Beginners of about fourteen and up want to learn to fly indoors and over a lawn on calm days, and to bring home video of it. They hit walls and furniture, land hard and sideways, and stop using a toy that breaks in the first week. We need a small radio-controlled camera quadcopter with propeller guards, sold ready to fly with a transmitter and a charger.

The charger in the set takes 3.7 V batteries outside the craft, so the user must be able to change the battery without tools. Dust, carpet fibre and grass are normal; rain is not. Video goes onto a microSD card (15 x 11 x 1 mm) that the user can take out. Several target countries ask for registration from 100 g, and the shelf carton fixes the room.

| Target or limit | Value |
|---|---|
| Yearly volume | 200,000 |
| Factory cost, without transmitter and charger | US$14 at most |
| Size ready to fly, over everything | 250 x 250 x 100 mm at most |
| Mass ready to fly | under 100 g |
| Supply | 3.7 V nominal |
| Rated power, steady hover | 15 W |
| Flight time, hovering | 0.12 h (about 7 minutes) |
| Radio range, open air | 80 m |
| Video | 720p |
| Flat wall met in level flight | blades must not touch it |
| Push on a guard, at the middle of its outer edge | 5 N, inward or down |
| Push on the landing gear, at floor level, at the middle of either side | 10 N, inward |
| Battery change | by hand, no tools |

# The design

**What the flight time and the knocks demand**

1. *Mass and power decide each other.* My design mass is 76 g, but a rough sum of the pieces, with a cell 8 mm thick, runs to about 87 g, so I start from 87 g. I expect 32 g of thrust from each rotor at 8,500 rpm. Thrust goes with speed squared, so 7,000 rpm gives 4 x 21.7 = 87 g, at an estimated 2 mN m a rotor. That is 4 x 0.002 x 733 rad/s = 5.9 W at the propellers. With about half lost in the drives it is 11.8 W, and the camera's 0.25 A, with 0.05 A for board and lamp, adds 1.1 W: 12.9 W from the cell, or 3.49 A. The 400 mAh of such a cell would last 0.4 / 3.49 = 0.115 h, just short of 0.12. So the cell is 8.5 mm thick and holds 400 x 8.5 / 8 = 425 mAh. It adds 0.5 g, which brings hover to 13 W or 3.52 A, and lasts 0.425 / 3.52 = 0.121 h. At the full 100 g the craft would need about 15.6 W and fly for 6 minutes, so the real mass limit is near 88 g. The board, its bosses, the hinge and the plug close the bay in, so the cell grows downward, over lower ribs in the door; these still stand 0.2 mm above the heads of the neck screws.

2. *The knocks.* A guard takes 5 N at its rim. A landing takes 10 N sideways at the floor, about 44 mm below the belly, and that lever governs the skids.

**Four large, slow propellers in a 250 mm square**

3. *An X, not a plus.* The rotors stand at 53 mm in x and y, 106 mm apart. Propellers of 94 mm leave 12 mm between tips. With guards of 58 mm radius the square is 2 x (53 + 58) = 222 mm. A plus with the same spacing puts each rotor 75 mm out on an axis and measures 2 x (75 + 58) = 266 mm from nose to tail. It would fit the carton only turned askew, and it puts an arm straight over the camera's view.

4. *Geared, not direct.* A 7 x 20 mm coreless motor gives 0.72 x (1.4 - 0.1) = 0.94 mN m at 1.4 A, under half of what a 94 mm propeller needs to hover. Driven directly it suits a propeller of about 55 mm. Hover power rises as diameter falls, so even with the gear loss saved that takes about 19 W and ends the flight at 5 minutes.

5. *Brushed, not brushless.* The cost aim decides this. A brushed motor needs one transistor and two leads; a brushless one needs a three-phase bridge. The price is brush wear.

**A drive that gives 3.3 mN m**

6. *Gears.* A 9-tooth nylon pinion drives a 36-tooth acetal wheel of module 0.3, with centres 6.75 mm apart. At 88% efficiency the rotor gets 0.94 x 4 x 0.88 = 3.3 mN m, against 2 to hover and about 3 at full speed. Both gears run in a cup under the pod, closed below against carpet fibre.

7. *Shaft and bearings.* A 1.48 mm stainless shaft runs in two shielded ball bearings, 1.5 x 4 x 2 mm and 17.9 mm apart. An aluminium spacer between the inner rings keeps pressing forces off the balls.

8. *Holder.* One polycarbonate moulding holds both bearings and the motor, so the gear centres depend on one piece. Its sleeve splits into two springy jaws that grip the can. An ABS collar over it stops the motor from rising.

9. *Propellers that cannot be swapped.* Clockwise hubs have two flats and counter-clockwise hubs three. The flats take the torque, and one screw takes the lift.

**A shell that is also the frame**

10. *Two ABS shells parted at one seam*, with a 0.95 mm skin. Separate arms would add four joints and four places to pinch leads. Bulkhead tongues locate the shells and eight screws from below close them. Four of these also clamp the drive holders.

11. *Battery door.* The 20 x 32 x 8.5 mm cell lies in the belly. The camera's neck overlaps the front of its bay by 5 mm, and the body has no room to move the bay astern, so the camera hangs on the door and swings away with it. A square hook on a tongue of the tail holds the door. The cost is a camera lead that crosses the hinge.

**Where it touches walls and floor**

12. *Guards* are polypropylene, which bends before it breaks. The middle spoke is solid over its inner half, 3.3 x 3.8 mm. If it carried 5 N alone, the worst section would see about 190 N mm / 6.8 mm3 = 28 MPa, a little under the 33 MPa or so at which a homopolymer yields; copolymers can yield below 28, so the drawing must name the grade. Beyond 33 mm it is cored to save mass.

13. *Skids.* Four separate feet would each have to take the full 10 N. A loop shares it between two legs: 5 N x 43.6 mm = 218 N mm, or about 26 MPa in the peg at the socket. The middle of the bar sees 5 N x 34.4 mm = 172 N mm, or about 33 MPa. ABS yields near 40. The feet stand 66 mm apart and keep the camera 19 mm off the floor.

**Pieces and processes at 200,000 a year**

- Injection moulding for all plastic pieces. Walls stay near 1 mm, deep faces have draft, and most thick sections are cored. Only the lower shell, the door and the camera's back need slides.
- ABS for shells, door, skids, collars and camera case; polypropylene for guards and propellers; acetal for wheels and hub adapters.
- Shafts and hinge pins are formed and knurled from stainless wire; spacers are parted from tube.
- The raised warning on the upper shell is to be pad-printed white before assembly; the print isn't in the model yet.
- Bought: motors, bearings, cell, camera module, switch, connectors, lamp, memory card, sponge washers and 24 tapping screws.

**Current and leads**

- Four motors at 1.4 A and the camera take up to 5.9 A. The cell can give 25 x 0.425 = 10.6 A, the battery plug carries 9 A and the fuse is 8 A.
- A blocked motor would draw 3.7 / 0.65 = 5.7 A, so the firmware must recognise it and stop all four.
- Two 0.6 mm leads run from each motor through the arm, held by three forks below the seam.
- The board floats between sponge washers on four shoulder screws. Its 31 mm aerial is a quarter wave at 2.4 GHz.

**Building it**

1. Press pinions on motors and wheels on shafts. Build each holder with bearings, spacer, shaft and adapter, then push the motor in.
2. Set the drives in the lower shell, then the collars, lamp and board. Plug in motors and lamp.
3. Lay in the cell, join its plug outside the bay and stow it.
4. Build the camera on the door, pass its plug up through the belly, press in the hinge pins and plug it in from above.
5. Close the upper shell, then fit guards, propellers and skids.

**Keeping it flying**

- Battery: push the latch back with a thumb, swing the door and part the plug.
- A propeller or a guard: one screw.
- A motor: take off propellers and guards, then eight screws free the upper shell.
- A skid's barb is square and lies inside the shell, so replacing a skid also means opening it.

**Check against the brief**

The model that follows still lacks the stronger guard corners, the stronger skid pegs and sockets and the warning's white print, which must be in before release.

| Target | Verdict |
|---|---|
| 200,000 a year | met by the choice of processes: even at 30 s a shot, 200,000 shots take a mould about 1,700 hours, with as many cavities as a craft has of the piece |
| US$14 | not costed, which must be done before release; brushed motors, shared drive pieces and moulded press and snap fits serve it |
| 250 x 250 x 100 mm | met: 222 x 222 x 86 |
| Under 100 g | not yet shown: 76 g design mass, about 87.5 g by the rough sum; stronger guards and skids will add to it; past about 0.4 g the flight gets too short and the cell must grow again, and hover reaches 15 W near 97 g; to be weighed |
| 3.7 V | met: one lithium cell |
| 15 W in hover | 13 W by estimate, before that added mass; to be tested; full throttle peaks near 22 W |
| 0.12 h | not shown: 0.121 h by estimate, before that added mass and with the cell run empty; the cell must be sized again with the stronger guards and skids, then tested |
| 80 m | to be tested |
| 720p on microSD | video met by the bought module; the card stands 0.3 mm out under the camera, and taking it out by hand is to be tested |
| Flat wall | missed in all but a gentle touch, nose-on up to about 0.9 m/s: the guards stand 11 mm outside the blades; how far a fast hit bends them is to be tested |
| 5 N on a guard | spoke met by calculation in homopolymer: 28 MPa against about 33; its screw and seat on the pod to be tested |
| 10 N on the landing gear | skid met by calculation: 33 MPa against about 40; the shell round its sockets to be tested |
| Battery by hand | met; latch force, about 3 N, to be tested |
| Dust, carpet fibre, grass | gears closed in from below, but the collars' lead slots and the arms' vents are open; to be tested |
| First week's crashes and hard landings | not shown; drop tests must follow once skid pegs and guard corners are stronger |

Trade-offs I accept, except where a change is named:

- A push on a guard's corner, not its middle, makes it give from about 3.4 N by estimate, and a wall met nose-on touches near the corners. If the force rises evenly over the 11 mm gap, two corners take up 2 x 3.4 N x 0.011 m / 2 = 0.037 J, or 87 g at 0.9 m/s. They must be made stronger, which adds mass, and the controller must limit tilt, and so speed, to what they stop; section and limit have to be worked out and tested.
- 10 N on one end of a skid puts about 52 MPa in that peg, which is over yield. I don't accept this for users who land sideways: peg and socket need at least a third more section modulus, which isn't in the model yet.
- The blades turn above the rims, so the guards do not protect fingers from above. The rims reach round only about a third of each propeller, so a cover's inner side would hang free over the blades. Instead the upper shell bears the word STOP and a propeller, raised 0.3 mm and to be printed white, where a hand comes down between the blades. The guide tells users to stop the motors before they reach for the craft. A warning stops no blade, so the hazard stays open: a cover with a held inner edge must be worked out, or the buyer asked whether the craft may sell without one.
- The camera is fixed and cannot tilt.

design.py (build123d, millimetres) builds the pieces and their assembly, and ends with product, the parts list, where each made piece names the folder of its shop programs. Its other words: bodies: what moves as one, the first standing still; joins: how the copies of a body hold; joints: a tree, each at 0 in the pose drawn; after: joints that move first; holds_by: the pair that keeps a setting, or hand, or load; lifted: off the floor for this move; stops: copies that meet at the end of a range; couples: gears, screws, belts and cables; cables: drawn only; order: each copy with the way it comes from, and how far; show: about six seconds of the product at work; limbs: a latch, tab or flap that bends as part of its piece; yearly: how many are made in a year; spec: the ratings, loads, sizes and flows of such a product; drives: what moves each axis; tools: tool points with their payload; balances: it walks, flies, swims or balances; tolerances: datums, sizes and fits that matter, by piece. Part 1 of 3:

FILE: design.py
"""Toy camera quadcopter with propeller guards. The nose points to -y.

The pieces of an arm are drawn in the arm's frame: the rotor axis is Z, X points outward along the arm, heights are above the floor.
"""

import math
from functools import cache

from build123d import *


# ---- Layout
ROTOR_XY = 53  # rotor axes from the centre, in x and in y
REACH = ROTOR_XY * math.sqrt(2)  # the same along an arm
ARM_ANGLES = (-45, -135, 135, 45)  # front left, front right, rear right, rear left
BLADE_ANGLES = (86, 92, 90, 92)  # each propeller against its arm
SEAM = 60.5
SKIN_WALL, WALL, RIB = 0.95, 1, 1
DRAFT = 1.0
PLAY = 0.1
LEAD_IN = 30  # the face of a barb that leads in, against its way; the face that holds is square

# ---- Skin: control sections of half an arm, from the waist between two arms to the rotor axis
SPINE = (0, 0.5, 22, 39, 51, 61, 66, 70, REACH)  # where each section meets the arm's middle line
OUTLINE = ((17.5, 17.5), (21.5, 13.5), (27, 10), (40, 8), (51, 6.6), (61, 6.6), (66, 6.6), (70, 9), (REACH, 9))  # the seam: along, across
NECK = 5  # the section at which body and pod meet
TOP_HEIGHT = (14.5, 14.5, 13, 10, 9.3, 8.2, 7.7, 7.3, 7.3)
TOP_FULL = (0.25, 0.25, 0.3, 0.4, 0.45, 0.55, 0.6, 0.9, 0.9)  # 0 is an ellipse, 1 nearly square
BELLY_DEPTH = (18, 18, 19.5, 9.5, 6.8, 6.8, 6.8, 9.2, 9.2)
NOSE_FULL = (0.75, 0.75, 0.2, 0.35, 0.5, 0.6, 0.65, 0.9, 0.9)  # toward nose and tail
FLANK_FULL = (0.25, 0.25, 0.2, 0.35, 0.5, 0.6, 0.65, 0.9, 0.9)
POD_R = OUTLINE[-1][1]
POD_TOP = SEAM + TOP_HEIGHT[-1]
BELLY_Z = 45.3  # the flat that the door closes on

# ---- Warning on the upper shell: STOP and a propeller, read from behind the craft
SIGN_RISE, SIGN_STROKE, SIGN_HALF_W, SIGN_HALF_H, SIGN_Y, SIGN_ROOT = 0.3, 0.8, 1.3, 2.2, 5.1, SEAM + 8
SIGN_LETTERS = ((-6.9, ((1, 1), (-1, 1), (-1, 0), (1, 0), (1, -1), (-1, -1))), (-2.3, ((-1, 1), (1, 1), (0, 1), (0, -1))),
                (2.3, ((-1, -1), (-1, 1), (1, 1), (1, -1), (-1, -1))), (6.9, ((-1, -1), (-1, 1), (1, 1), (1, 0), (-1, 0))))  # where each stands, and its strokes


# ---- Tapping screws 1.4 and their holes
PILOT, CLEARANCE, HEAD_WELL, BOSS_D, WELL_D = 1.1, 1.6, 3, 3.2, 5
PILOT_DEPTH = 4.8

# ---- Drive: coreless motor 7 x 20, one spur stage 4:1, two ball bearings 681XZZ
MODULE, GEAR_TEETH, PINION_TEETH, SHIFT = 0.3, 36, 9, 0.3
DEDENDUM, PINION_THINNING, GEAR_THINNING = 1.4, 0.02, 0.08  # the teeth run with their centres 0.1 off either way
CENTRES = MODULE * (GEAR_TEETH + PINION_TEETH) / 2
MOTOR_D, MOTOR_L, MOTOR_SHAFT, MOTOR_SHAFT_L, MOTOR_NOSE, MOTOR_Z = 7, 20, 1, 4, 2.5, 53.2
PINION_L, PINION_BORE, PINION_BORE_BAND, PINION_Z = 3, 0.95, [-0.03, 0.03], 49.2  # gauged and pressed on once the nylon has taken up its moisture
GEAR_Z, GEAR_FACE, GEAR_WEB, GEAR_RIM_R, GEAR_HUB_D = 49.3, 1.8, 0.9, 4, 3.2
GEAR_HOLES, GEAR_HOLE_D, GEAR_HOLE_R = 4, 1.6, 2.9
SHAFT_D, SHAFT_L, SHAFT_POINT, SHAFT_KNURL, SHAFT_END_D, SHAFT_STEP_ANGLE, HUB_GRIP = 1.48, 30, 0.15, 3.3, 1.4, 25, 0.06
KNURL_BORE, PLAIN_BORE = SHAFT_END_D - HUB_GRIP, SHAFT_D - HUB_GRIP
BEARING_BORE, BEARING_D, BEARING_W, BEARING_SPLIT_D, BEARING_SHOULDER_D = 1.5, 4, 2, 2.7, 2.3
LOWER_BEARING_Z, UPPER_BEARING_Z = 52.7, 70.6
SPACER_D, SPACER_WALL, SPACER_L, END_FLOAT = 2.4, 0.4, UPPER_BEARING_Z - LOWER_BEARING_Z - BEARING_W, 0.2
ADAPTER_D, ADAPTER_FLAT_R, ADAPTER_Z, ADAPTER_TOP = 4.2, 1.6, UPPER_BEARING_Z + BEARING_W, 83
CW_FLATS, CCW_FLATS = 2, 3  # a propeller fits only the drives that turn its way
ADAPTER_BORE_TOP = GEAR_Z + SHAFT_L + 0.4  # clear of the shaft, so that the adapter is pressed on until it clamps both inner rings and the spacer
HOLDER_Z, HOLDER_PARTING, TOWER_D, TOWER_BORE, TOWER_TOP = 52.2, 56.2, 6, 3.4, 72.6
SLEEVE_BORE, SLEEVE_D, SLEEVE_TOP, SLEEVE_WINDOW, PINION_HOLE = 7.1, 9.1, 65.5, 4, 4.2
MOTOR_GRIP_D, MOTOR_RIB_ANGLE, MOTOR_RIB_LEAD = 6.9, 14, 1  # the ribs close to this only at the tips of the sleeve's two jaws, which spring
FOOT_ANGLES, FOOT_R, FOOT_SEAT_Z = (0, 90, -90), 7.4, 53.4
ARM_SCREW_X, TAIL_W, TAIL_T = -14.8, 4, 1.2
JAW_Z, JAW_ROOT_R = HOLDER_PARTING, 1.5  # the sleeve is a closed ring up to this height

# ---- Pod
CUP_R, CUP_TAIL_R, CUP_Z, CUP_RIM, CUP_EDGE, CUP_WALL = 7.3, 5.8, 47.4, 0.2, 0.6, 1.1
CUP_FLOOR_Z = CUP_Z + CUP_RIM + CUP_WALL
COLLAR_R, COLLAR_TAIL_R, COLLAR_TOP, COLLAR_WALL = 4.9, 4.6, 74.5, 1
COLLAR_WINDOW_W, COLLAR_WINDOW_TOP, COLLAR_HUB_HOLE = 1.4, 71, 5.4
LEAD_SLOT, LEAD_X = 2.6, -11.9  # the motor's leads dive into the arm here
LUG_R, LUG_Z, LUG_HALF, LUG_ROOT_X, LUG_ROOT_HALF = 13.1, 56.9, 5, 5.2, 6.6
GUARD_SCREW_X, GUARD_SCREW_Z = 10.65, LUG_Z + 1.2  # the lug is solid round the well of this screw
PEG_X, PEG_Y, PEG_D, PEG_L = 11.1, 3.2, 1.3, 1.4
GUSSET_ANGLES, GUSSET_R, GUSSET_T = (-36, -17, 17, 36), 6.5, 1  # they back the lug inside the pod
VENTS, VENT_FIRST, VENT_PITCH, VENT_W, VENT_L, VENT_BAR_TOP = 5, -18.3, 2.3, 1, 6.4, 55.1
ARM_PAD_D, ARM_PAD_TOP = 4, 69.3

# ---- Inside the shells
BODY_SCREW_X, BODY_BOSS_Z = -43.5, 58  # in the arm's frame
BULKHEAD_AT, BULKHEAD_TOP, TONGUE_W, TONGUE_H = 0.79, 57, 1, 1.2  # its place is a fraction of the seam from waist to neck
WAIST_RIB_AT = 24.2  # ribs in the flanks
FORK_XS, FORK_Y, FORK_SLOT, FORK_FLOOR, FORK_TOP = (-13.3, BODY_SCREW_X), 3.95, 1.2, 57.6, 60.2  # a motor's two leads are wedged in these, beside each screw boss and below the seam

# ---- Cell and its bay
CELL_W, CELL_L, CELL_T, CELL_TAPE_L, CELL_FRONT, CELL_GAP = 20, 32, 8.5, 3, -17.5, 0.4  # 852030 with its protection
BAY_HALF, BAY_FRONT, BAY_END, BAY_WALL_TOP, BAY_MOUTH = CELL_W / 2 + CELL_GAP, CELL_FRONT - CELL_GAP, CELL_FRONT + CELL_L + CELL_GAP, 50.5, 0.4
THROAT_HALF, POCKET_HALF, POCKET_REAR = 7, 12.5, 21.3  # the battery plug lies in a pocket behind the cell
STRAP_YS, STRAP_W, STRAP_Z, STRAP_TOP = (-10.5, 9.8), 3, 55.8, 57.15
CELL_Z = STRAP_Z - CELL_T
PAD_W, PAD_L, PAD_T, PAD_CORNER, PAD_SQUEEZE = 15, 25, 2, 2, 0.5  # soft open-cell polyurethane, 3 kPa at a quarter: 1.1 N at most, and room for the cell to swell
LEAD_HOLE = (-13.3, -16, 3.4, 5)  # x, y, width, length: the camera's plug and lead pass up through the belly

# ---- Guard
GUARD_R = 58
RIM_W, RIM_H, RIM_Z, RIM_ANGLE, RIM_STEP = 1.5, 2.8, 77.2, 42, 12
SPOKE_ANGLE, SPOKE_WALL = 58.5, 0.95
MID_GROOVE_FLOOR = 3.3  # the middle spoke's floor where its groove runs in
GUARD_BAND_R, GUARD_BAND_ANGLE, GUARD_BAND_Z, GUARD_PARTING, GUARD_TOP, GUARD_POCKET_D = 10.9, 67, 62.4, 64.6, 66.9, 1.7
# corners of the spokes, which flare into the band: radius, angle, height of the middle, width, depth, heading
MID_SPOKE = ((11.5, 0, 64.6, 6, 4.3, 0), (17, 0, 64.2, 3.3, 3.8, 0), (28, 0, 64.9, 3.3, 3.8, 0), (38, 0, 65.8, 3.5, 4.2, 0), (42, 0, 66.3, 3.6, 4.6, 0), (46, 0, 69.1, 3.8, 5.2, 0),
             (52, 0, 73.5, 4, 6, 0), (55.5, 0, 75.8, 5, 5.2, 0), (57.1, 0, 77.1, 8, 2, 0))
SIDE_SPOKE = ((9.9, 50, 64.6, 5.8, 4.2, SPOKE_ANGLE), (15, SPOKE_ANGLE, 64.5, 2.9, 3.5, SPOKE_ANGLE), (27, SPOKE_ANGLE, 65.2, 2.9, 3.5, SPOKE_ANGLE), (38, SPOKE_ANGLE, 66, 2.9, 3.6, SPOKE_ANGLE),
              (42, SPOKE_ANGLE, 66.3, 2.9, 3.8, SPOKE_ANGLE), (46, SPOKE_ANGLE, 68.7, 2.9, 4, SPOKE_ANGLE), (52.5, SPOKE_ANGLE, 72.7, 2.9, 4, SPOKE_ANGLE), (57.9, SPOKE_ANGLE, 75.4, 3, 3.4, 12),
              (57.5, 52, 77, 1.8, 2.8, -38))

# ---- Propeller
HUB_D, HUB_Z, HUB_TOP, HUB_EDGE = 6.7, 75, 85.8, 0.8
# radius, chord, pitch angle, leading edge ahead of the blade's line, its height, thickness
BLADE = ((2.4, 3.4, 36, 1.4, 84.2, 1.3), (4.5, 7.5, 33, 2.3, 85, 1.2), (8, 12.5, 27, 3, 85.2, 1), (12, 14.4, 24, 3.3, 85.2, 0.9), (22, 12.8, 20, 3.5, 85.1, 0.85), (33, 11, 18, 3.5, 85, 0.8),
         (43, 9.3, 16, 3.5, 84.8, 0.8), (45.6, 7.4, 16, 3.4, 84.8, 0.8), (46.9, 2.8, 16, 2.9, 84.6, 0.8))
CAMBER = 0.05

# ---- Skid
SOCKET_XY, SOCKET_Z, SOCKET_D, SOCKET_TAPER = 29, 43.6, 7.8, 7
SKID_PEG_D, SKID_PEG_L, SKID_PEG_FLAT = 5.4, 7, 0.5
SKID_KEY = 1.9  # peg and socket are flat on the inner side, so that a skid fits only with its legs spread
SKID_CATCH_Z, SKID_CLIP_T, SKID_CLIP_W, SKID_BARB = 52.8, 1.2, 3.4, 0.5
SKID_CATCH_ROOM = 0.25  # between barb and rim when the leg is seated, so that every clip clicks in
SKID_X, SKID_Y, SKID_BAR_Z, SKID_BEND_R, SKID_WALL = 33.2, 34.4, 3, 6, 1.05
# height, x, y, thickness in x, width in y
LEG = ((SOCKET_Z, SOCKET_XY, SOCKET_XY, 5.8, 6.4), (36, 31.2, 31, 5.4, 6), (25, 33, 33.5, 4.8, 5.1), (SKID_BAR_Z + 2 * SKID_BEND_R, SKID_X, SKID_Y, 4.1, 4))
SKID_RIB_YS = (-14, 0, 14)
FOOT_Y, FOOT_L, FOOT_W = 27, 7.5, 2.8

# ---- Camera: in its own frame Z points forward from the joint of the halves and Y up
CAMERA_Y, CAMERA_Z = -17.8, 31.1
CAMERA_W, CAMERA_H, CAMERA_HALF_D, CAMERA_CORNER, CAMERA_EDGE, CAMERA_WALL = 23.8, 22.8, 6.4, 3.2, 0.6, 1
DRUM_D, DRUM_END, DRUM_SEAM_X, DRUM_SEAM_DEPTH = 17.6, -18.6, -15.6, 0.15
PIVOT_D, PIVOT_L, PIVOT_BORE = 3.6, 1, 1.7
SNOUT_BASE_R, SNOUT_R, SNOUT_Z = 10.6, 8.8, 10.2
BEZEL_R, BEZEL_TOP, BEZEL_MOUTH_R, BEZEL_THROAT_R, BEZEL_STEPS, BEZEL_SPIGOT_D = 9, 13.2, 7.3, 4.6, 6, 9.2
BEZEL_NOTCH_ANGLE, BEZEL_NOTCH_R, BEZEL_NOTCH_TOP = 64, 8.4, 11.9  # one at each side
NECK_W, NECK_HALF_D = 14.4, 5.2
LENS_D, LENS_TOP, GLASS_D = 7, 11, 3.8
CAMERA_BOSS = (8.7, 8.2)
CAMERA_SCREW_X, CAMERA_SCREW_Z, CAMERA_WELL_Z = 5, -3.2, -1
RECORDER_Z, RECORDER_T = 1.1, 0.8
CARD_W, CARD_L, CARD_T = 11, 15, 1  # microSD

# ---- Door: hinged at the nose, latched at the tail
DOOR_Z = 43.4
DOOR_FLOOR_Z = DOOR_Z + 1.05
DOOR_OUTLINE = ((14.8, -20.9), (17.8, -14), (15, -4), (15, 24.6))  # the left half, from the hinge to the tail
DOOR_BEVEL, DOOR_CORNER = 1.4, 3
DOOR_TAB_W, DOOR_TAB_Y, DOOR_TAB_R = 20, -24, 2.65  # the tab at the nose; its top is round about the hinge
DOOR_EAR_X, DOOR_EAR_Y, DOOR_EAR_W, DOOR_EAR_Z = 12, 22.4, 2.6, 42.4  # finger grips
DOOR_RIB_XS, DOOR_RIB_TOP = (-6, 0, 6), CELL_Z + PAD_SQUEEZE - PAD_T
HINGE_Y, HINGE_Z, HINGE_GAP, KNUCKLE_R, KNUCKLE_L, DOOR_OPEN = -22.4, 44.75, 0.15, 1.35, 2.7, 100
DOOR_STOP_REACH = (1.8, 3.7)  # from the hinge, along the camera's face
HINGE_PIN_D, HINGE_PIN_L, HINGE_PIN_POINT, HINGE_PIN_KNURL, HINGE_PIN_SEAT, HINGE_BORE = 1, 6, 0.1, 2.5, 0.99, 1.2  # a pin's knurl bites in the shell, and its plain end is free in the door
HINGE_SEAT_BAND = [-0.02, 0.04]
KNUCKLE_X = DOOR_TAB_W / 2 + HINGE_GAP  # the inner faces of the shell's two knuckles
HINGE_PIN_X = KNUCKLE_X + KNUCKLE_L - HINGE_PIN_L
# The latch is a tongue of the shell's tail, whose square hook lies under the door; a thumb pushes it 1.1 back, with 3 N and 1.1% of strain
LATCH_W, LATCH_T, LATCH_Y, LATCH_SLIT, LATCH_ROOT_Z, LATCH_END_Z, LATCH_HOOK, LATCH_SWING = 7.5, 1.45, 23.1, 1, 57.5, 40.2, 0.7, 4.5
KEEPER_Y = LATCH_Y - HINGE_GAP  # the door's edge over the hook

# ---- Nose lamp
LAMP_Z, LAMP_NOTCH_W, LAMP_FACE_Y, LAMP_BACK_Y = 53.4, 8.4, -23.6, -21.1
LAMP_ARCS = ((4.3, 0.6), (5.1, 1.2))  # radius, depth
LED_D, LED_L, LED_LEG = 4.8, 3.9, 2  # straw-hat LED, with its legs bent up and cropped

# ---- Board and plugs
WASHER_D, WASHER_T, WASHER_SQUEEZED = 4, 1.5, 1
BOARD_W, BOARD_FRONT, BOARD_REAR, BOARD_T, BOARD_CORNER = 32.6, -15, 22.2, 0.8, 2
BOARD_Z = STRAP_TOP + WASHER_SQUEEZED
BOARD_TOP = BOARD_Z + BOARD_T
BOARD_BOSS_X, BOARD_BOSS_YS, BOARD_BOSS_D = 13.6, (-10.5, 12), 3.4
BOARD_HOLES, BOARD_HOLE_D = [(side * BOARD_BOSS_X, y) for y in BOARD_BOSS_YS for side in (1, -1)], 2.3
SHOULDER_D, SHOULDER_L, SHOULDER_THREAD_L = 2, BOARD_T + 2 * WASHER_SQUEEZED, 4  # the screws seat on the bosses, and the board floats between two washers on each
MOTOR_SOCKETS = ((13, -3.4, 90), (-13, -3.4, -90), (-13, 4.6, -90), (13, 4.6, 90))  # x, y, angle
CAMERA_SOCKET, LAMP_SOCKET = (-8.1, -12, 0), (0, -11.2, 0)
# width, depth, height, poles, pitch, pin length, hole in the board
PH, SH, SH3 = (5.9, 4.5, 6, 2, 2, 3.4, 0.75), (4, 2.9, 4.2, 2, 1, 0, 0), (5, 2.9, 4.2, 3, 1, 0, 0)  # JST PH; JST SH is surface-mounted, so that no pin stands over the cell
BT, BT_GRIP = (5.9, 4.5, 7, 2, 2, 0, 0), 5  # BT2.0 battery socket, on a flying lead
SUPPLY_PADS, SUPPLY_HOLE = ((7.6, 19.7), (10.2, 19.7)), 1.1  # where that lead is soldered in: plus, minus
AERIAL, AERIAL_HOLE = (-8.6, 15), 0.7
PLUG_GRIP = 1.6  # how far a plug stands out of its socket
SWITCH_Y, SWITCH_L, SWITCH_W, SWITCH_H, SWITCH_TRAVEL = 19.7, 8.6, 4.4, 4.5, 2
SWITCH_PINS, SWITCH_PEGS, SWITCH_PIN_HOLE, SWITCH_PEG_HOLE = (-2, 0, 2), (-4.1, 4.1), 0.9, 1.5
LEVER_X, LEVER_Y, LEVER_L = 2, 1.5, 4
LEVER_Z = BOARD_TOP + SWITCH_W / 2


# ---- Shapes that several pieces use

QUARTER = ((1, 0), (1, 0.31), (0.88, 0.63), (0.63, 0.88), (0.31, 1), (0, 1))  # poles of a quarter ellipse
HALF_OVAL = ((0, 1), (1.016, 1), (1.016, 1), (1.016, 0.6), (1.016, -0.6), (1.016, -1), (1.016, -1), (0, -1))  # poles of half a full oval
BOW = (0, 0, 1.3, 1, 1, 1.3, 0, 0)  # how far camber draws each of them down
HANGING, STANDING = (Align.CENTER, Align.CENTER, Align.MAX), (Align.CENTER, Align.CENTER, Align.MIN)


def lean(height, degrees=DRAFT):
    return height * math.tan(math.radians(degrees))


def polar(radius, degrees, z=0):
    return Vector(radius * math.cos(math.radians(degrees)), radius * math.sin(math.radians(degrees)), z)


def arm_place(angle):
    return Location(polar(REACH, angle), (0, 0, angle))


ARMS = [arm_place(angle) for angle in ARM_ANGLES]


def on_arms(shape):
    return [place * shape for place in ARMS]


def four(x, y):
    return [(i * x, j * y) for i in (1, -1) for j in (1, -1)]


def pin(x, y, d, root, tip, draft=DRAFT):
    """A drafted round, d across at the height tip and wider toward root."""
    length = abs(tip - root)
    with BuildPart(Plane((x, y, root), z_dir=(0, 0, tip - root)), mode=Mode.PRIVATE) as post:
        if draft:
            Cone(d / 2 + lean(length, draft), d / 2, length, align=STANDING)
        else:
            Cylinder(d / 2, length, align=STANDING)
    return post.solid()


def pad(x, y, length, width, root, tip, draft=DRAFT, corner=0, angle=0):
    """A drafted block, length by width at the height tip and larger toward root."""
    grow = lean(abs(tip - root), draft)
    with BuildPart(mode=Mode.PRIVATE) as block:
        for z, more in ((root, grow), (tip, 0)):
            with BuildSketch(Plane.XY.offset(z)), Locations(Location((x, y), angle)):
                if corner:
                    RectangleRounded(length + 2 * more, width + 2 * more, corner + more)
                else:
                    Rectangle(length + 2 * more, width + 2 * more)
        loft(ruled=True)
    return block.part


def drop(r, tail_r, root, tip, draft=DRAFT):
    """A drafted teardrop round the rotor axis and the motor axis, with these radii at the height tip."""
    turn, motor = math.degrees(math.acos((tail_r - r) / CENTRES)), Vector(-CENTRES, 0)
    with BuildPart(mode=Mode.PRIVATE) as block:
        for z, more in ((root, lean(abs(tip - root), draft)), (tip, 0)):
            with BuildSketch(Plane.XY.offset(z)):
                with BuildLine():
                    head = ThreePointArc(*(polar(r + more, angle) for angle in (-turn, 0, turn)))
                    tail = ThreePointArc(*(motor + polar(tail_r + more, angle) for angle in (turn, 180, -turn)))
                    Line(head @ 1, tail @ 0)
                    Line(tail @ 1, head @ 0)
                make_face()
        loft(ruled=True)
    return block.solid()


def turned(points, degrees=360):
    """The outline (radius, height) revolved about Z; a sector lies evenly about X."""
    with BuildPart(mode=Mode.PRIVATE) as round_part:
        with BuildSketch(Plane.XZ.rotated((0, 0, -degrees / 2 if degrees < 360 else 0))):
            Polygon(*points, align=None)
        revolve(axis=Axis.Z, revolution_arc=degrees)
    return round_part.part


def oval(centre, across, up, width, height, camber=0):
    """The full oval section of spokes, legs and blades, as the poles of its two halves."""
    centre, across, up = Vector(centre), Vector(across), Vector(up)
    return [[centre + across * (side * a * width / 2) + up * (side * b * height / 2 - camber * width * bow) for (a, b), bow in zip(HALF_OVAL, BOW)] for side in (1, -1)]


def trapezium(centre, across, up, width, height):
    """The section of a drafted groove, from its floor at centre to its mouth."""
    centre, across, up = Vector(centre), Vector(across), Vector(up)
    corners = [centre + across * (side * (width / 2 + lean(rise))) + up * rise for side, rise in ((-1, 0), (1, 0), (1, height), (-1, height))]
    return [[a, b] for a, b in zip(corners, corners[1:] + corners[:1])]


def bar(sections):
    """A loft from the first section to the last, which passes midway between the others and rounds each of them off like a corner."""
    joints = [sections[0], *([[(p + q) / 2 for p, q in zip(*pair)] for pair in zip(a, b)] for a, b in zip(sections[1:-2], sections[2:-1])), sections[-1]]
    sides = [Face.make_bezier_surface(list(net)) for span in zip(joints, sections[1:-1], joints[1:]) for net in zip(*span)]
    ends = [Face(Wire([Edge.make_bezier(*poles) for poles in section])) for section in (sections[0], sections[-1])]
    return Solid(Shell(sides + ends)).fix()


def skin_section(k, depths, fulls, side, wall):
    """The poles of control section k, from the seam to the arm's middle line, wall inside the skin."""
    before, after = {0: (0, 1), 1: (0, 1), len(SPINE) - 2: (-2, -1), len(SPINE) - 1: (-2, -1)}.get(k, (NECK - 1, NECK) if abs(k - NECK) < 2 else (k - 1, k + 1))
    way = (Vector(OUTLINE[after]) - Vector(OUTLINE[before])).normalized()
    edge, spine = Vector(OUTLINE[k]) + Vector(way.Y, -way.X) * wall, Vector(SPINE[k], 0)
    depth, full, poles = depths[k] - wall * 1.03, fulls[k], []
    for out, down in QUARTER:
        if out and down:
            out, down = out + (1 - out) * full, down + (1 - down) * full
        poles.append(spine + (edge - spine) * out * (1 - lean(down * depth, 2) / POD_R) + Vector(0, 0, SEAM + side * down * depth))
    return poles


def half_arm(depths, fulls, side, wall):
    """The skin of half an arm along X: body, neck and the round end of the pod."""
    net = [skin_section(k, depths, fulls, side, wall) for k in range(len(SPINE))]
    pod = Face.revolve(Edge.make_bezier(*net[-1]), 90, Axis((REACH, 0, 0), (0, 0, -1)))
    return [Face.make_bezier_surface(net[:NECK + 1]), Face.make_bezier_surface(net[NECK:]), pod]


@cache
def skin(side, wall=0):
    """The X-shaped body above (side 1) or below (side -1) the seam; with wall, the room inside it."""
    depths, nose, flank = (TOP_HEIGHT, TOP_FULL, TOP_FULL) if side > 0 else (BELLY_DEPTH, NOSE_FULL, FLANK_FULL)
    faces = [f.rotate(Axis.Z, 45) for f in half_arm(depths, nose, side, wall) + [f.mirror(Plane.XZ) for f in half_arm(depths, flank, side, wall)]]
    faces += [f.mirror(Plane.YZ) for f in faces]
    faces += [f.mirror(Plane.XZ) for f in faces]
    rim = [e for f in faces for e in f.edges() if e.length > PLAY and all(abs((e @ t).Z - SEAM) < 1e-6 for t in (0, 0.5, 1))]
    return Solid(Shell([*faces, Face(Wire(rim))])).fix()


def lug(root, tip, inset=0):
    """The lug on a pod, and the guard's root that stands on it."""
    with BuildPart(mode=Mode.PRIVATE) as block:
        for z, less in ((root, inset), (tip, inset + lean(abs(tip - root)))):
            radius, half, root_half = LUG_R - less, LUG_HALF - less, LUG_ROOT_HALF - less
            corner = math.sqrt(radius ** 2 - half ** 2)
            with BuildSketch(Plane.XY.offset(z)):
                with BuildLine():
                    Polyline((corner, half), (LUG_ROOT_X, root_half), (LUG_ROOT_X, -root_half), (corner, -half))
                    ThreePointArc((corner, -half), (radius, 0), (corner, half))
                make_face()
        loft(ruled=True)
    return block.solid()


def u_shape(width, front, back, top):
    """Round below the lamp's axis and open upward, from y = front to y = back."""
    with BuildPart(mode=Mode.PRIVATE) as shape:
        with BuildSketch(Plane.XZ.offset(-front)):
            with BuildLine():
                flare = lean(top - LAMP_Z)
                ThreePointArc((-width / 2, LAMP_Z), (0, LAMP_Z - width / 2), (width / 2, LAMP_Z))
                Polyline((width / 2, LAMP_Z), (width / 2 + flare, top), (-width / 2 - flare, top), (-width / 2, LAMP_Z))
            make_face()
        extrude(amount=front - back)
    return shape.part


def across(points, width):
    """The outline (y, z) drawn along X, evenly to both sides."""
    with BuildPart(mode=Mode.PRIVATE) as prism:
        with BuildSketch(Plane.YZ):
            Polygon(*points, align=None)
        extrude(amount=width / 2, both=True)
    return prism.part


def hinge_holes(d, start, end):
    """Two rounds on the door's hinge line, from start to end on each side."""
    return [Location((0, HINGE_Y, HINGE_Z), (0, side * 90, 0)) * pin(0, 0, d, start, end, 0) for side in (1, -1)]


def bulkhead_place():
    """The inner edge of the seam at an arm's bulkhead, in the arm's frame."""
    seam = Edge.make_bezier(*(skin_section(k, TOP_HEIGHT, TOP_FULL, 1, SKIN_WALL)[0] for k in range(NECK + 1)))
    point = seam @ BULKHEAD_AT
    return point.X - REACH, point.Y


def lever_notch(root, tip):
    return pad(0, BOARD_REAR + 2, LEVER_X + SWITCH_TRAVEL + 1, 4, root, tip, 3)


# ---- Lower shell: its outside, less the room inside, less what is formed from below

HOOK_Y, HOOK_Z = KEEPER_Y - LATCH_HOOK, DOOR_Z - PLAY / 2


def latch_face(z, behind=0):
    """A point (y, z) on the inner face of the latch, or behind it; the tongue leans by its draft."""
    return LATCH_Y + behind + lean(z - HOOK_Z, 0.5), z


def opened(y, z):
    """Where a point of the door or the camera lies when the door is open."""
    arm = Vector(0, y - HINGE_Y, z - HINGE_Z).rotate(Axis.X, -DOOR_OPEN)
    return HINGE_Y + arm.Y, HINGE_Z + arm.Z


def knuckles():
    """The door hangs between these, and the camera's face stops on their front ledges."""
    top = BELLY_Z + 7
    heel, toe = (opened(CAMERA_Y - CAMERA_HALF_D, HINGE_Z - reach) for reach in DOOR_STOP_REACH)
    with BuildPart(mode=Mode.PRIVATE) as pair:
        with BuildSketch(Plane.YZ.offset(KNUCKLE_X)):
            with BuildLine():
                eye = ThreePointArc((HINGE_Y - KNUCKLE_R, HINGE_Z), (HINGE_Y, HINGE_Z - KNUCKLE_R), (HINGE_Y + KNUCKLE_R, HINGE_Z))
                Polyline(eye @ 1, (HINGE_Y + KNUCKLE_R + lean(top - HINGE_Z), top), (toe[0] - lean(top - toe[1]), top), toe, heel, eye @ 0)
            make_face()
        extrude(amount=KNUCKLE_L, dir=(1, 0, 0))
        mirror(about=Plane.YZ)
    return pair.solids()


@cache
def lower_outside():
    with BuildPart() as cup:
        add(drop(CUP_R, CUP_TAIL_R, HOLDER_PARTING, CUP_Z))
        fillet(cup.edges().group_by(Axis.Z)[0], CUP_EDGE)
        add(drop(CUP_R - 1.3, CUP_TAIL_R - 1.3, CUP_Z - CUP_RIM, CUP_Z + CUP_RIM, 20), mode=Mode.SUBTRACT)
    ramp_z = HOOK_Z - 0.5 - (LATCH_Y - HOOK_Y) / lean(1, LEAD_IN)
    latch = [(POCKET_REAR - 1, SEAM - 1), (POCKET_REAR - 1, BELLY_Z + WALL), (HOOK_Y - 0.1, BELLY_Z), (HOOK_Y, HOOK_Z), (HOOK_Y + 0.05, HOOK_Z - 0.5), (LATCH_Y, ramp_z), (LATCH_Y + 0.1, LATCH_END_Z),
             latch_face(LATCH_END_Z, LATCH_T), latch_face(SEAM - 1, LATCH_T)]
    with BuildPart() as outside:
        add(skin(-1))
        split(bisect_by=Plane.XY.offset(BELLY_Z))
        add(on_arms(cup.part) + on_arms(lug(SEAM, LUG_Z)))
        add([pin(x, y, SOCKET_D, HOLDER_PARTING, SOCKET_Z, SOCKET_TAPER) for x, y in four(SOCKET_XY, SOCKET_XY)])
        add([*knuckles(), across(latch, LATCH_W + LATCH_SLIT)])
    return outside.part


def arm_work():
    """What stands in each arm."""
    floor, (rib_x, rib_y) = BELLY_Z - 1, bulkhead_place()
    with BuildPart(mode=Mode.PRIVATE) as work:
        add(pin(ARM_SCREW_X, 0, WELL_D, HOLDER_Z, HOLDER_PARTING))
        add(pin(BODY_SCREW_X, 0, WELL_D, floor, BODY_BOSS_Z, 0.7))
        add([pad(*tuple(polar(FOOT_R, a))[:2], 3, 2.2, CUP_FLOOR_Z, FOOT_SEAT_Z, angle=a) for a in FOOT_ANGLES])
        add([pad(*tuple(polar((GUSSET_R + POD_R) / 2, a))[:2], POD_R - GUSSET_R, GUSSET_T, CUP_FLOOR_Z, FORK_TOP, 0.5, angle=a) for a in GUSSET_ANGLES])
        add(pad(VENT_FIRST - (VENTS - 1) * VENT_PITCH / 2, 0, (VENTS - 1) * VENT_PITCH, VENT_L + WALL, floor, VENT_BAR_TOP))  # deepens the bars between the vents
        add(pad(rib_x, 0, RIB, 2 * rib_y + 2, floor, BULKHEAD_TOP, 0.5))
        add([pad(rib_x, side * (rib_y - PLAY), RIB + 0.25, 2 * TONGUE_W + 0.8, floor, SEAM, 0.5) for side in (1, -1)])
        add(pad(rib_x, FORK_Y - (FORK_SLOT + RIB) / 2, RIB - 0.05, RIB, BULKHEAD_TOP, FORK_TOP, 0))  # with the bulkhead's end it makes a third fork
        add([pad(x, FORK_Y + more / 2, RIB, FORK_SLOT + 2 * RIB + more, floor, FORK_TOP, 0.5) for x, more in zip(FORK_XS, (RIB, 0))])  # the outer fork runs into the wall
        add([pad(x, FORK_Y, 2 * RIB, FORK_SLOT, SEAM, FORK_FLOOR) for x in FORK_XS], mode=Mode.SUBTRACT)
    return work.part


def bay_work():
    """The walls round the cell, the straps over it, the board's bosses and the frame of the lamp. The bay is cut out of them from below."""
    floor, nose_y = BELLY_Z - 1, LAMP_FACE_Y - 2.5
    with BuildPart(mode=Mode.PRIVATE) as work:
        add(pad(0, (BAY_FRONT + BAY_END) / 2, 2 * (BAY_HALF + WALL), BAY_END - BAY_FRONT + 2 * WALL, floor, BAY_WALL_TOP, 0.5))
        add([pad(side * (KNUCKLE_X + WALL), (nose_y + BAY_FRONT) / 2, RIB, BAY_FRONT - nose_y, floor, BELLY_Z + 4, 0.5) for side in (1, -1)])  # ribs over the knuckles
        add([pad(side * WAIST_RIB_AT, 0, 2.4, RIB, floor, SEAM - 1, 0.5) for side in (1, -1)])
        add([pin(x, y, BOARD_BOSS_D, floor, STRAP_TOP) for x, y in BOARD_HOLES])
        add([pad(0, y, 2 * (BAY_HALF + WALL + 0.2), STRAP_W, floor, STRAP_TOP, 0.5) for y in STRAP_YS])
        add([pad(math.copysign(BAY_HALF + BOARD_BOSS_X, x) / 2, y, BOARD_BOSS_X - BAY_HALF - 0.6, STRAP_W - 0.6, floor, STRAP_TOP, 0.5) for x, y in BOARD_HOLES])
        add(pad(0, (nose_y + LAMP_BACK_Y + WALL) / 2, LAMP_NOTCH_W + 4.2, LAMP_BACK_Y + WALL - nose_y, floor, SEAM, 0.5))
        add(pad(0, (LAMP_BACK_Y + BAY_FRONT + CELL_GAP) / 2, LAMP_NOTCH_W + 2, BAY_FRONT + CELL_GAP - LAMP_BACK_Y, floor, STRAP_Z, 0.5))  # it parts the lamp's legs from the cell
        add(across([latch_face(HOOK_Z), latch_face(SEAM - 1), latch_face(SEAM - 1, 3), latch_face(HOOK_Z, 3)], LATCH_W + LATCH_SLIT))
    return work.part


@cache
def lower_room():
    floor = BELLY_Z - 1
    with BuildPart() as room:
        add(skin(-1, SKIN_WALL))
        split(bisect_by=Plane.XY.offset(BELLY_Z + WALL))
        add(on_arms(arm_work()) + [bay_work()], mode=Mode.SUBTRACT)
        add(on_arms(drop(CUP_R - CUP_WALL, CUP_TAIL_R - CUP_WALL, SEAM - 2, CUP_FLOOR_Z)))  # gear chambers
        add([pin(x, y, SOCKET_D - 0.1, floor, SKID_CATCH_Z) for x, y in four(SOCKET_XY, SOCKET_XY)], mode=Mode.SUBTRACT)  # the rims that the skids catch on
        add([pin(x, y, SKID_PEG_D + 1.6, HOLDER_PARTING, SKID_CATCH_Z) for x, y in four(SOCKET_XY, SOCKET_XY)])
        add([pin(x, y, PILOT, STRAP_TOP + 1, STRAP_TOP - PILOT_DEPTH, 0) for x, y in BOARD_HOLES])
        add([hole for y in (PEG_Y, -PEG_Y) for hole in on_arms(pin(PEG_X, y, PEG_D + PLAY, SEAM, SEAM - PEG_L - 0.2, 0))])
        add(u_shape(LAMP_NOTCH_W, LAMP_FACE_Y - 2.5, BAY_FRONT - WALL, SEAM))
        add(u_shape(LAMP_NOTCH_W + 2.2, LAMP_BACK_Y - WALL - PLAY, LAMP_BACK_Y + PLAY, SEAM))
        add(lever_notch(SEAM, LEVER_Z - LEVER_Y / 2 - 0.5))
        add(across([(POCKET_REAR - 2, SEAM - 1), (POCKET_REAR - 2, HOOK_Z), latch_face(HOOK_Z), latch_face(SEAM - 1)], LATCH_W + LATCH_SLIT))  # the tail is open before the latch
    return room.part


@cache
def lower_cuts():
    under, inside = LATCH_END_Z - 1, BELLY_Z + 2 * WALL
    arm_cuts = [pad(VENT_FIRST - k * VENT_PITCH, 0, VENT_W, VENT_L, CUP_FLOOR_Z + 2, HOLDER_PARTING, 0.5, 0.4) for k in range(VENTS)]
    arm_cuts += [pin(x, 0, HEAD_WELL, SOCKET_Z - 2, top - WALL, 0.7) + pin(x, 0, CLEARANCE, top - 2, top, 0) for x, top in ((ARM_SCREW_X, HOLDER_PARTING), (BODY_SCREW_X, BODY_BOSS_Z))]
    arm_cuts += [pin(GUARD_SCREW_X, 0, HEAD_WELL, LUG_Z - 1, GUARD_SCREW_Z) + pin(GUARD_SCREW_X, 0, CLEARANCE, LUG_Z, SEAM, 0)]
    sockets = [pin(x, y, SKID_PEG_D + PLAY, SOCKET_Z - 2, SKID_CATCH_Z, 0.5) & pad(x + math.copysign(SKID_PEG_D - SKID_KEY - PLAY, x), y, 2 * SKID_PEG_D, 2 * SKID_PEG_D, SOCKET_Z - 2, SKID_CATCH_Z, 0.5) for x, y in four(SOCKET_XY, SOCKET_XY)]
    bay_y, bay_l, pocket_front = (BAY_FRONT + BAY_END) / 2, BAY_END - BAY_FRONT, BAY_END + WALL + 0.2
    with BuildPart() as opening:
        add(pad(0, bay_y, 2 * BAY_HALF, bay_l, under, STRAP_Z, 0.7, 0.4))
        add(pad(0, bay_y, 2 * BAY_HALF, bay_l, BELLY_Z - 0.2, BELLY_Z + 2 * BAY_MOUTH, LEAD_IN, 0.4))  # lead-in for the cell
        add(pad(0, BAY_END, 2 * THROAT_HALF, 4 * WALL, under, BAY_WALL_TOP + 1))
        add(pad(0, (pocket_front + POCKET_REAR) / 2, 2 * POCKET_HALF, POCKET_REAR - pocket_front, under, inside, 1, 0.5))
        add([pad(side * (LATCH_W + LATCH_SLIT) / 2, LATCH_Y, LATCH_SLIT, 6, under, LATCH_ROOT_Z, 0.5) for side in (1, -1)])
        add(across([latch_face(under, LATCH_T), latch_face(LATCH_ROOT_Z, LATCH_T), (LATCH_Y + 3, LATCH_ROOT_Z), (LATCH_Y + 3, under)], LATCH_W + LATCH_SLIT))
    sweep = DOOR_TAB_R + HINGE_GAP
    chin = pad(0, HINGE_Y - WALL / 2, 2 * KNUCKLE_X, 2 * sweep + WALL, under, HINGE_Z + sweep, 0.5)  # the door's tab turns in it
    cores = [pin(x, y, BOARD_BOSS_D - 1.8, under, STRAP_TOP - PILOT_DEPTH - WALL, 0.7) for x, y in BOARD_HOLES]  # in the board's bosses
    return [*(placed for cut in arm_cuts for placed in on_arms(cut)), *sockets, *cores, opening.part, chin, pad(*LEAD_HOLE, under, inside, 1, 0.5)]


def pin_seats():
    return hinge_holes(HINGE_PIN_SEAT, KNUCKLE_X, KNUCKLE_X + KNUCKLE_L)


def tongues():
    """The ends of the bulkheads rise into the upper shell and locate it."""
    rib_x, rib_y = bulkhead_place()
    return [placed for side in (1, -1) for placed in on_arms(pad(rib_x, side * (rib_y - 2 * PLAY - TONGUE_W / 2), RIB, TONGUE_W, SEAM - 1, SEAM + TONGUE_H, 0))]


def make_lower_shell():
    with BuildPart() as shell:
        add(lower_outside())
        add(lower_room(), mode=Mode.SUBTRACT)
        add(lower_cuts(), mode=Mode.SUBTRACT)
        add(pin_seats(), mode=Mode.SUBTRACT)
        add(tongues())
    return shell.part


# ---- Upper shell

def warning():
    """The signs follow the dome, SIGN_RISE above it; their roots lie inside and go with the room."""
    signs = []
    for place, strokes in SIGN_LETTERS:
        with BuildPart(mode=Mode.PRIVATE) as letter:
            with BuildSketch(Plane.XY.offset(SIGN_ROOT)):
                for (a, b), (c, d) in zip(strokes, strokes[1:]):
                    with Locations((-place - (a + c) * SIGN_HALF_W / 2, -SIGN_Y - (b + d) * SIGN_HALF_H / 2)):
                        Rectangle(abs(a - c) * SIGN_HALF_W + SIGN_STROKE, abs(b - d) * SIGN_HALF_H + SIGN_STROKE)
            extrude(amount=10)
        signs.append(letter.part)
    with BuildPart(mode=Mode.PRIVATE) as rotor:
        with BuildSketch(Plane.XY.offset(SIGN_ROOT)):
            with Locations((0, SIGN_Y)):
                Circle(1.2)
            with Locations((3.3, SIGN_Y + 0.4), (-3.3, SIGN_Y - 0.4)):
                Ellipse(3.1, 1)
        extrude(amount=10)
    return [skin(1, -SIGN_RISE) & sign for sign in (*signs, rotor.part)]


@cache
def upper_outside():
    with BuildPart() as outside:
        add(skin(1))
        add(warning())
        add(on_arms(pin(ARM_SCREW_X - 0.5, 0, ARM_PAD_D - 1, POD_TOP, ARM_PAD_TOP, 30)))
    return outside.part


UPPER_BOSSES = ((ARM_SCREW_X, HOLDER_PARTING + TAIL_T), (BODY_SCREW_X, BODY_BOSS_Z))


def upper_bosses(top):
    """The screw bosses, from their seats up to top."""
    return [placed for x, seat in UPPER_BOSSES for placed in on_arms(pin(x, 0, BOSS_D, top, seat, 0.6) - pin(x, 0, PILOT, seat - 1, seat + PILOT_DEPTH + 1, 0))]


@cache
def upper_room():
    with BuildPart() as room:
        add(skin(1, SKIN_WALL))
        add(on_arms(drop(COLLAR_R + 1.1, COLLAR_TAIL_R + 1.1, POD_TOP + 1, SLEEVE_TOP + COLLAR_WALL)), mode=Mode.SUBTRACT)  # seats for the collars' flanges
        add(pad(0, LAMP_BACK_Y - 2, WALL, 4, SEAM + 12, SEAM, 0.5), mode=Mode.SUBTRACT)  # the rib that keeps the lamp holder down
        add(upper_bosses(COLLAR_TOP), mode=Mode.SUBTRACT)
        add(lever_notch(SEAM, LEVER_Z + LEVER_Y / 2 + 0.5))
    return room.part


def upper_cuts():
    seat = SLEEVE_TOP + COLLAR_WALL
    with BuildPart() as opening:
        add(drop(COLLAR_R + 0.25, COLLAR_TAIL_R + 0.25, COLLAR_TOP, seat))
        add(pad(LEAD_X + 1, 0, 3.4, LEAD_SLOT, COLLAR_TOP, seat, 1, 0.5))
    return on_arms(opening.part)


def make_upper_shell():
    with BuildPart() as shell:
        add(upper_outside())
        add(upper_room(), mode=Mode.SUBTRACT)
        add(upper_bosses(SEAM))
        add(upper_cuts(), mode=Mode.SUBTRACT)
    return shell.part


# ---- Door and lamp

def door_outline(z, less=0):
    with BuildSketch(Plane.XY.offset(z), mode=Mode.PRIVATE) as plan:
        Polygon(*DOOR_OUTLINE, *[(-x, y) for x, y in DOOR_OUTLINE[::-1]], align=None)
        if less:
            offset(amount=-less, kind=Kind.INTERSECTION)
        fillet(plan.vertices(), DOOR_CORNER - less)
    return plan.sketch


def door_bores():
    return hinge_holes(HINGE_BORE, HINGE_PIN_X - 0.3, KNUCKLE_X)


def door_room():
    """The hollow of the door; it runs on into the tab."""
    floor, front = DOOR_FLOOR_Z, DOOR_TAB_Y + RIB + 0.1
    with BuildPart(mode=Mode.PRIVATE) as room:
        loft([door_outline(floor, DOOR_BEVEL + 0.5), door_outline(BELLY_Z, 1.3)], ruled=True)
        add(pad(0, (front + BAY_FRONT) / 2, 2 * (HINGE_PIN_X - 1.3), BAY_FRONT - front, BELLY_Z, floor, 2))
    return room.part


def make_battery_door():
    floor, rim_z, tab_back = DOOR_FLOOR_Z, BELLY_Z - 0.6, DOOR_TAB_Y + RIB
    crest = lambda y: (y, HINGE_Z + math.sqrt(DOOR_TAB_R ** 2 - (y - HINGE_Y) ** 2))
    screw_y, knuckle_top = CAMERA_Y - CAMERA_SCREW_Z, HINGE_Z + KNUCKLE_R + 0.1
    screws = [(x, screw_y) for x in (CAMERA_SCREW_X, -CAMERA_SCREW_X)]
    with BuildPart() as door:
        loft([door_outline(DOOR_Z, DOOR_BEVEL), door_outline(rim_z), door_outline(BELLY_Z)], ruled=True)
        with BuildSketch(Plane.YZ):  # the tab at the nose
            with BuildLine():
                top = ThreePointArc(crest(DOOR_TAB_Y + 0.05), crest(DOOR_TAB_Y + RIB / 2), crest(tab_back))
                Polyline(top @ 1, (tab_back + 0.05, BELLY_Z), (BAY_FRONT, BELLY_Z), (BAY_FRONT, DOOR_Z), (DOOR_TAB_Y + DOOR_BEVEL, DOOR_Z), (DOOR_TAB_Y, rim_z), (DOOR_TAB_Y, BELLY_Z), top @ 0)
            make_face()
        extrude(amount=DOOR_TAB_W / 2, both=True)
        add(door_room(), mode=Mode.SUBTRACT)
        knuckle_l = DOOR_TAB_W / 2 - HINGE_PIN_X + 1
        add([pad(side * (DOOR_TAB_W - knuckle_l) / 2, HINGE_Y, knuckle_l, 2 * KNUCKLE_R, BELLY_Z, knuckle_top, 0) for side in (1, -1)])
        add(door_bores(), mode=Mode.SUBTRACT)
        add([pad(side * DOOR_EAR_X, DOOR_EAR_Y, DOOR_EAR_W, DOOR_EAR_W, floor, DOOR_EAR_Z, 2, 0.8) for side in (1, -1)])
        add(pad(0, KEEPER_Y - 0.5, LATCH_W + 2 * WALL, 2.4, BELLY_Z, DOOR_Z))  # a square edge for the latch
        add(pad(0, KEEPER_Y + 2, LATCH_W + 0.4, 4, DOOR_Z, BELLY_Z, 0), mode=Mode.SUBTRACT)
        for x in DOOR_RIB_XS:  # they stiffen the door and carry the pad; the middle one runs on to the latch
            start, end = screw_y + 1.8, POCKET_REAR - 0.8 if x else HOOK_Y - 0.3
            add(pad(x, (start + end) / 2, RIB, end - start, floor, DOOR_RIB_TOP))
        add([pin(x, y, WELL_D + 0.2, floor, DOOR_RIB_TOP) for x, y in screws])  # collars keep the cell off the screws' heads
        with Locations(*[(x, y, DOOR_RIB_TOP) for x, y in screws]):
            CounterBoreHole(CLEARANCE / 2, HEAD_WELL / 2, DOOR_RIB_TOP - floor, 4 * WALL)
        add(pad(0, CAMERA_Y + 2.2, 4.8, 3.4, DOOR_Z, floor, 1, 0.5), mode=Mode.SUBTRACT)  # the camera's plug passes
    return door.part

def make_hinge_pin():
    """The outer end is knurled over HINGE_PIN_KNURL, which raises it by 0.08; the knurl is drawn plain"""
    with BuildPart() as wire:
        Cylinder(HINGE_PIN_D / 2, HINGE_PIN_L, align=STANDING)
        chamfer(wire.edges().filter_by(GeomType.CIRCLE), HINGE_PIN_POINT)
    return wire.part


def make_lamp_holder():
    with BuildPart() as holder:
        add(u_shape(LAMP_NOTCH_W - 2 * PLAY, LAMP_FACE_Y, LAMP_BACK_Y, SEAM))
        add(u_shape(LAMP_NOTCH_W + 2, LAMP_BACK_Y - WALL, LAMP_BACK_Y, SEAM))
        with Locations(Plane.XZ.offset(-LAMP_FACE_Y)), Locations((0, LAMP_Z)):
            Hole(LED_D / 2 + 0.05, 4)
            Hole(LED_D / 2 + 0.45, 0.8)  # two steps round the lamp
            Hole(LED_D / 2 + 0.9, 0.4)
        for radius, depth in LAMP_ARCS:  # the recess under the brow steps back in arcs
            with BuildSketch(Plane.XZ.offset(-LAMP_FACE_Y)), Locations((0, LAMP_Z + 4.9)):
                Rectangle(LAMP_NOTCH_W - 2.2, 2.4)
                with Locations((0, -4.9)):
                    Circle(radius, mode=Mode.SUBTRACT)
            extrude(amount=-depth, mode=Mode.SUBTRACT)
    return holder.part


# ---- Drive

def toothed(teeth, shift, thinning):
    """The plan of an involute spur gear, 20 degrees, with a tooth on X."""
    pressure, pitch_r = math.radians(20), MODULE * teeth / 2
    base_r, tip_r, root_r = pitch_r * math.cos(pressure), pitch_r + MODULE * (1 + shift), pitch_r - MODULE * (DEDENDUM - shift)
    involute = lambda r: math.tan(a := math.acos(min(base_r / r, 1))) - a
    thickness = MODULE * (math.pi / 2 + 2 * shift * math.tan(pressure)) - thinning
    half = lambda r: math.degrees(thickness / 2 / pitch_r + involute(pitch_r) - involute(r))
    low = max(base_r, root_r)
    radii, edges = (root_r, (low + tip_r) / 2, tip_r), []
    for k in range(teeth):
        at = 360 * k / teeth
        up, down = [polar(r, at - half(r)) for r in radii], [polar(r, at + half(r)) for r in radii[::-1]]
        edges += [Edge.make_three_point_arc(*up), Edge.make_line(up[-1], down[0]), Edge.make_three_point_arc(*down), Edge.make_line(down[-1], polar(root_r, at + 360 / teeth - half(root_r)))]
    return Face(Wire(edges))


def make_pinion():
    with BuildPart() as pinion:
        extrude(toothed(PINION_TEETH, SHIFT, PINION_THINNING), PINION_L)
        with Locations(Plane.XY.offset(PINION_L)):
            CounterSinkHole(PINION_BORE / 2, PINION_BORE / 2 + 0.15, PINION_L, 60)
    return pinion.part


def make_main_gear():
    hub_top = LOWER_BEARING_Z - GEAR_Z
    with BuildPart() as gear:
        extrude(toothed(GEAR_TEETH, -SHIFT, GEAR_THINNING), GEAR_FACE)
        add(pin(0, 0, 2 * GEAR_RIM_R, GEAR_FACE, GEAR_WEB), mode=Mode.SUBTRACT)
        add(turned([(0, 0), (GEAR_HUB_D / 2 + 0.05, 0), (GEAR_HUB_D / 2, hub_top - 0.5), (BEARING_SHOULDER_D / 2, hub_top), (0, hub_top)]))
        with Locations(Plane.XY.offset(GEAR_WEB)), PolarLocations(GEAR_HOLE_R, GEAR_HOLES):
            Hole(GEAR_HOLE_D / 2, GEAR_WEB)
        with Locations(Plane.XY.offset(hub_top)):
            CounterSinkHole(KNURL_BORE / 2, KNURL_BORE / 2 + 0.1, hub_top, 60)
    return gear.part


def make_rotor_shaft():
    """Both ends are stepped down and diamond-knurled over SHAFT_KNURL, which raises them by 0.08, so that they still pass the bearings; the knurl is drawn plain"""
    r, end_r = SHAFT_D / 2, SHAFT_END_D / 2
    journal = SHAFT_KNURL + (r - end_r) / lean(1, SHAFT_STEP_ANGLE)
    with BuildPart() as shaft:
        Cylinder(end_r, SHAFT_L, align=STANDING)
        chamfer(shaft.edges().filter_by(GeomType.CIRCLE), SHAFT_POINT)
        add(turned([(0, SHAFT_KNURL), (end_r, SHAFT_KNURL), (r, journal), (r, SHAFT_L - journal), (end_r, SHAFT_L - SHAFT_KNURL), (0, SHAFT_L - SHAFT_KNURL)]))
    return shaft.part


def make_bearing_spacer():
    """It carries the force of pressing gear and adapter on past the balls."""
    with BuildPart() as spacer:
        with BuildSketch():
            Circle(SPACER_D / 2)
            Circle(SPACER_D / 2 - SPACER_WALL, mode=Mode.SUBTRACT)
        extrude(amount=SPACER_L)
    return spacer.part


def flatted(flats, root, tip, play=0):
    """The adapter's section: round, with this many flats."""
    with BuildPart(mode=Mode.PRIVATE) as spigot:
        add(pin(0, 0, ADAPTER_D + play, root, tip, 0.5))
        with PolarLocations(0, flats, 180 / flats):
            add(pad(ADAPTER_FLAT_R + play / 2 + 1, 0, 2, ADAPTER_D, root, tip, -0.5), mode=Mode.SUBTRACT)
    return spigot.part


def hub_adapter(flats):
    """The ground shaft centres it, and the knurl bites in the narrower end of its bore."""
    shoulder, step, seat = ADAPTER_Z + 0.5, ADAPTER_BORE_TOP - SHAFT_KNURL, ADAPTER_BORE_TOP
    with BuildPart() as adapter:
        add(flatted(flats, shoulder, ADAPTER_TOP))
        chamfer(adapter.edges().group_by(Axis.Z)[-1], 0.3)
        add(pin(0, 0, BEARING_SHOULDER_D, shoulder, ADAPTER_Z, 40))
        add(turned([(0, ADAPTER_Z), (PLAIN_BORE / 2 + 0.1, ADAPTER_Z), (PLAIN_BORE / 2, ADAPTER_Z + 0.3), (PLAIN_BORE / 2, step - 0.1), (KNURL_BORE / 2, step), (KNURL_BORE / 2, seat),
                    (PILOT / 2, seat), (PILOT / 2, ADAPTER_TOP), (0, ADAPTER_TOP)]), mode=Mode.SUBTRACT)
    return adapter.part


def make_hub_adapter_cw():
    return hub_adapter(CW_FLATS)


def make_hub_adapter_ccw():
    return hub_adapter(CCW_FLATS)


def make_motor_holder():
    seat_r, bore_r, low, high = BEARING_D / 2 - 0.01, TOWER_BORE / 2, LOWER_BEARING_Z + BEARING_W, UPPER_BEARING_Z - END_FLOAT
    pilot_r = CUP_R - CUP_WALL - PLAY / 2
    with BuildPart() as holder:
        for x, d, top in ((0, TOWER_D, TOWER_TOP), (-CENTRES, SLEEVE_D + 0.1, SLEEVE_TOP)):
            waist = d / 2 + lean(top - HOLDER_PARTING, 0.6)
            add(Pos(x, 0) * turned([(0, HOLDER_Z), (waist - lean(HOLDER_PARTING - HOLDER_Z), HOLDER_Z), (waist, HOLDER_PARTING), (d / 2, top), (0, top)]))
        for angle in FOOT_ANGLES:  # three feet centre the tower in the cup
            add(Rot(0, 0, angle) * pad(pilot_r / 2, 0, pilot_r, WALL, HOLDER_PARTING, HOLDER_Z, 0.6))
            add(Rot(0, 0, angle) * pad(FOOT_R / 2, 0, FOOT_R, WALL + 0.1, HOLDER_PARTING, FOOT_SEAT_Z, 0.6))
        with BuildSketch(Plane.XY.offset(HOLDER_PARTING)):  # the tail that the arm's screw clamps
            SlotCenterPoint(((ARM_SCREW_X - CENTRES) / 2, 0), (ARM_SCREW_X, 0), TAIL_W)
            with Locations((ARM_SCREW_X, 0)):
                Circle(CLEARANCE / 2, mode=Mode.SUBTRACT)
        extrude(amount=TAIL_T)
        add(turned([(0, HOLDER_Z), (seat_r + 0.15, HOLDER_Z), (seat_r, HOLDER_Z + 0.4), (seat_r, low), (bore_r - 0.1, low), (bore_r + 0.1, high), (seat_r, high), (seat_r, TOWER_TOP - 0.3), (seat_r + 0.1, TOWER_TOP), (0, TOWER_TOP)]), mode=Mode.SUBTRACT)
        add(motor_seat(), mode=Mode.SUBTRACT)
        with BuildPart(mode=Mode.SUBTRACT) as window:  # it parts the sleeve into two jaws
            add(pad(-CENTRES, 0, SLEEVE_WINDOW, 2 * SLEEVE_D, SLEEVE_TOP, JAW_Z))
            fillet(window.edges().filter_by(Axis.Y).group_by(Axis.Z)[0], JAW_ROOT_R)
        add(pin(-CENTRES, 0, PINION_HOLE, HOLDER_Z, MOTOR_Z), mode=Mode.SUBTRACT)
    return holder.part


def motor_seat():
    """The sleeve's bore, less four ribs: in the closed ring they centre the can, and on the jaws they lean in and grip it."""
    with BuildPart(mode=Mode.PRIVATE) as seat:
        add(pin(-CENTRES, 0, SLEEVE_BORE, SLEEVE_TOP, MOTOR_Z, 0.6))
        can, grip = MOTOR_D / 2, MOTOR_GRIP_D / 2
        with Locations((-CENTRES, 0)), PolarLocations(0, 4, 45):
            add(turned([(can, MOTOR_Z), (grip + 1, MOTOR_Z), (grip + 1, SLEEVE_TOP), (grip + 0.3, SLEEVE_TOP), (grip, SLEEVE_TOP - MOTOR_RIB_LEAD), (can, JAW_Z)], MOTOR_RIB_ANGLE), mode=Mode.SUBTRACT)
    return seat.part


def make_motor_collar():
    """The notched cover over motor and bearing tower; its flange lies under the upper shell."""
    under = COLLAR_TOP - COLLAR_WALL
    with BuildPart() as collar:
        add(drop(COLLAR_R, COLLAR_TAIL_R, SLEEVE_TOP, COLLAR_TOP))
        fillet(collar.edges().group_by(Axis.Z)[-1], 0.5)
        add(drop(COLLAR_R + 0.9, COLLAR_TAIL_R + 0.9, SLEEVE_TOP, SLEEVE_TOP + COLLAR_WALL))
        add(collar_room(), mode=Mode.SUBTRACT)
        add(pin(0, 0, COLLAR_HUB_HOLE, COLLAR_TOP, under), mode=Mode.SUBTRACT)
        add(lead_slot(), mode=Mode.SUBTRACT)
    return collar.part


def lead_slot():
    return pad(LEAD_X + 1.5, 0, 10.4, LEAD_SLOT, SLEEVE_TOP, COLLAR_TOP, 1, 0.8)


def collar_room():
    return [drop(COLLAR_R - COLLAR_WALL, COLLAR_TAIL_R - COLLAR_WALL, SLEEVE_TOP, COLLAR_TOP - COLLAR_WALL), pad(-CENTRES, 0, COLLAR_WINDOW_W, 3 * COLLAR_R, SLEEVE_TOP, COLLAR_WINDOW_TOP)]


# ---- Propellers

def blade_frame(radius, chord, pitch, ahead, z, hand):
    """The middle of a blade's section, and the directions of its chord and of its thickness."""
    along = Vector(0, hand * math.cos(math.radians(pitch)), math.sin(math.radians(pitch)))
    up = Vector(0, -hand * along.Z, hand * along.Y)
    return Vector(radius, hand * ahead, z) - along * chord / 2 + up * CAMBER * chord, along, up
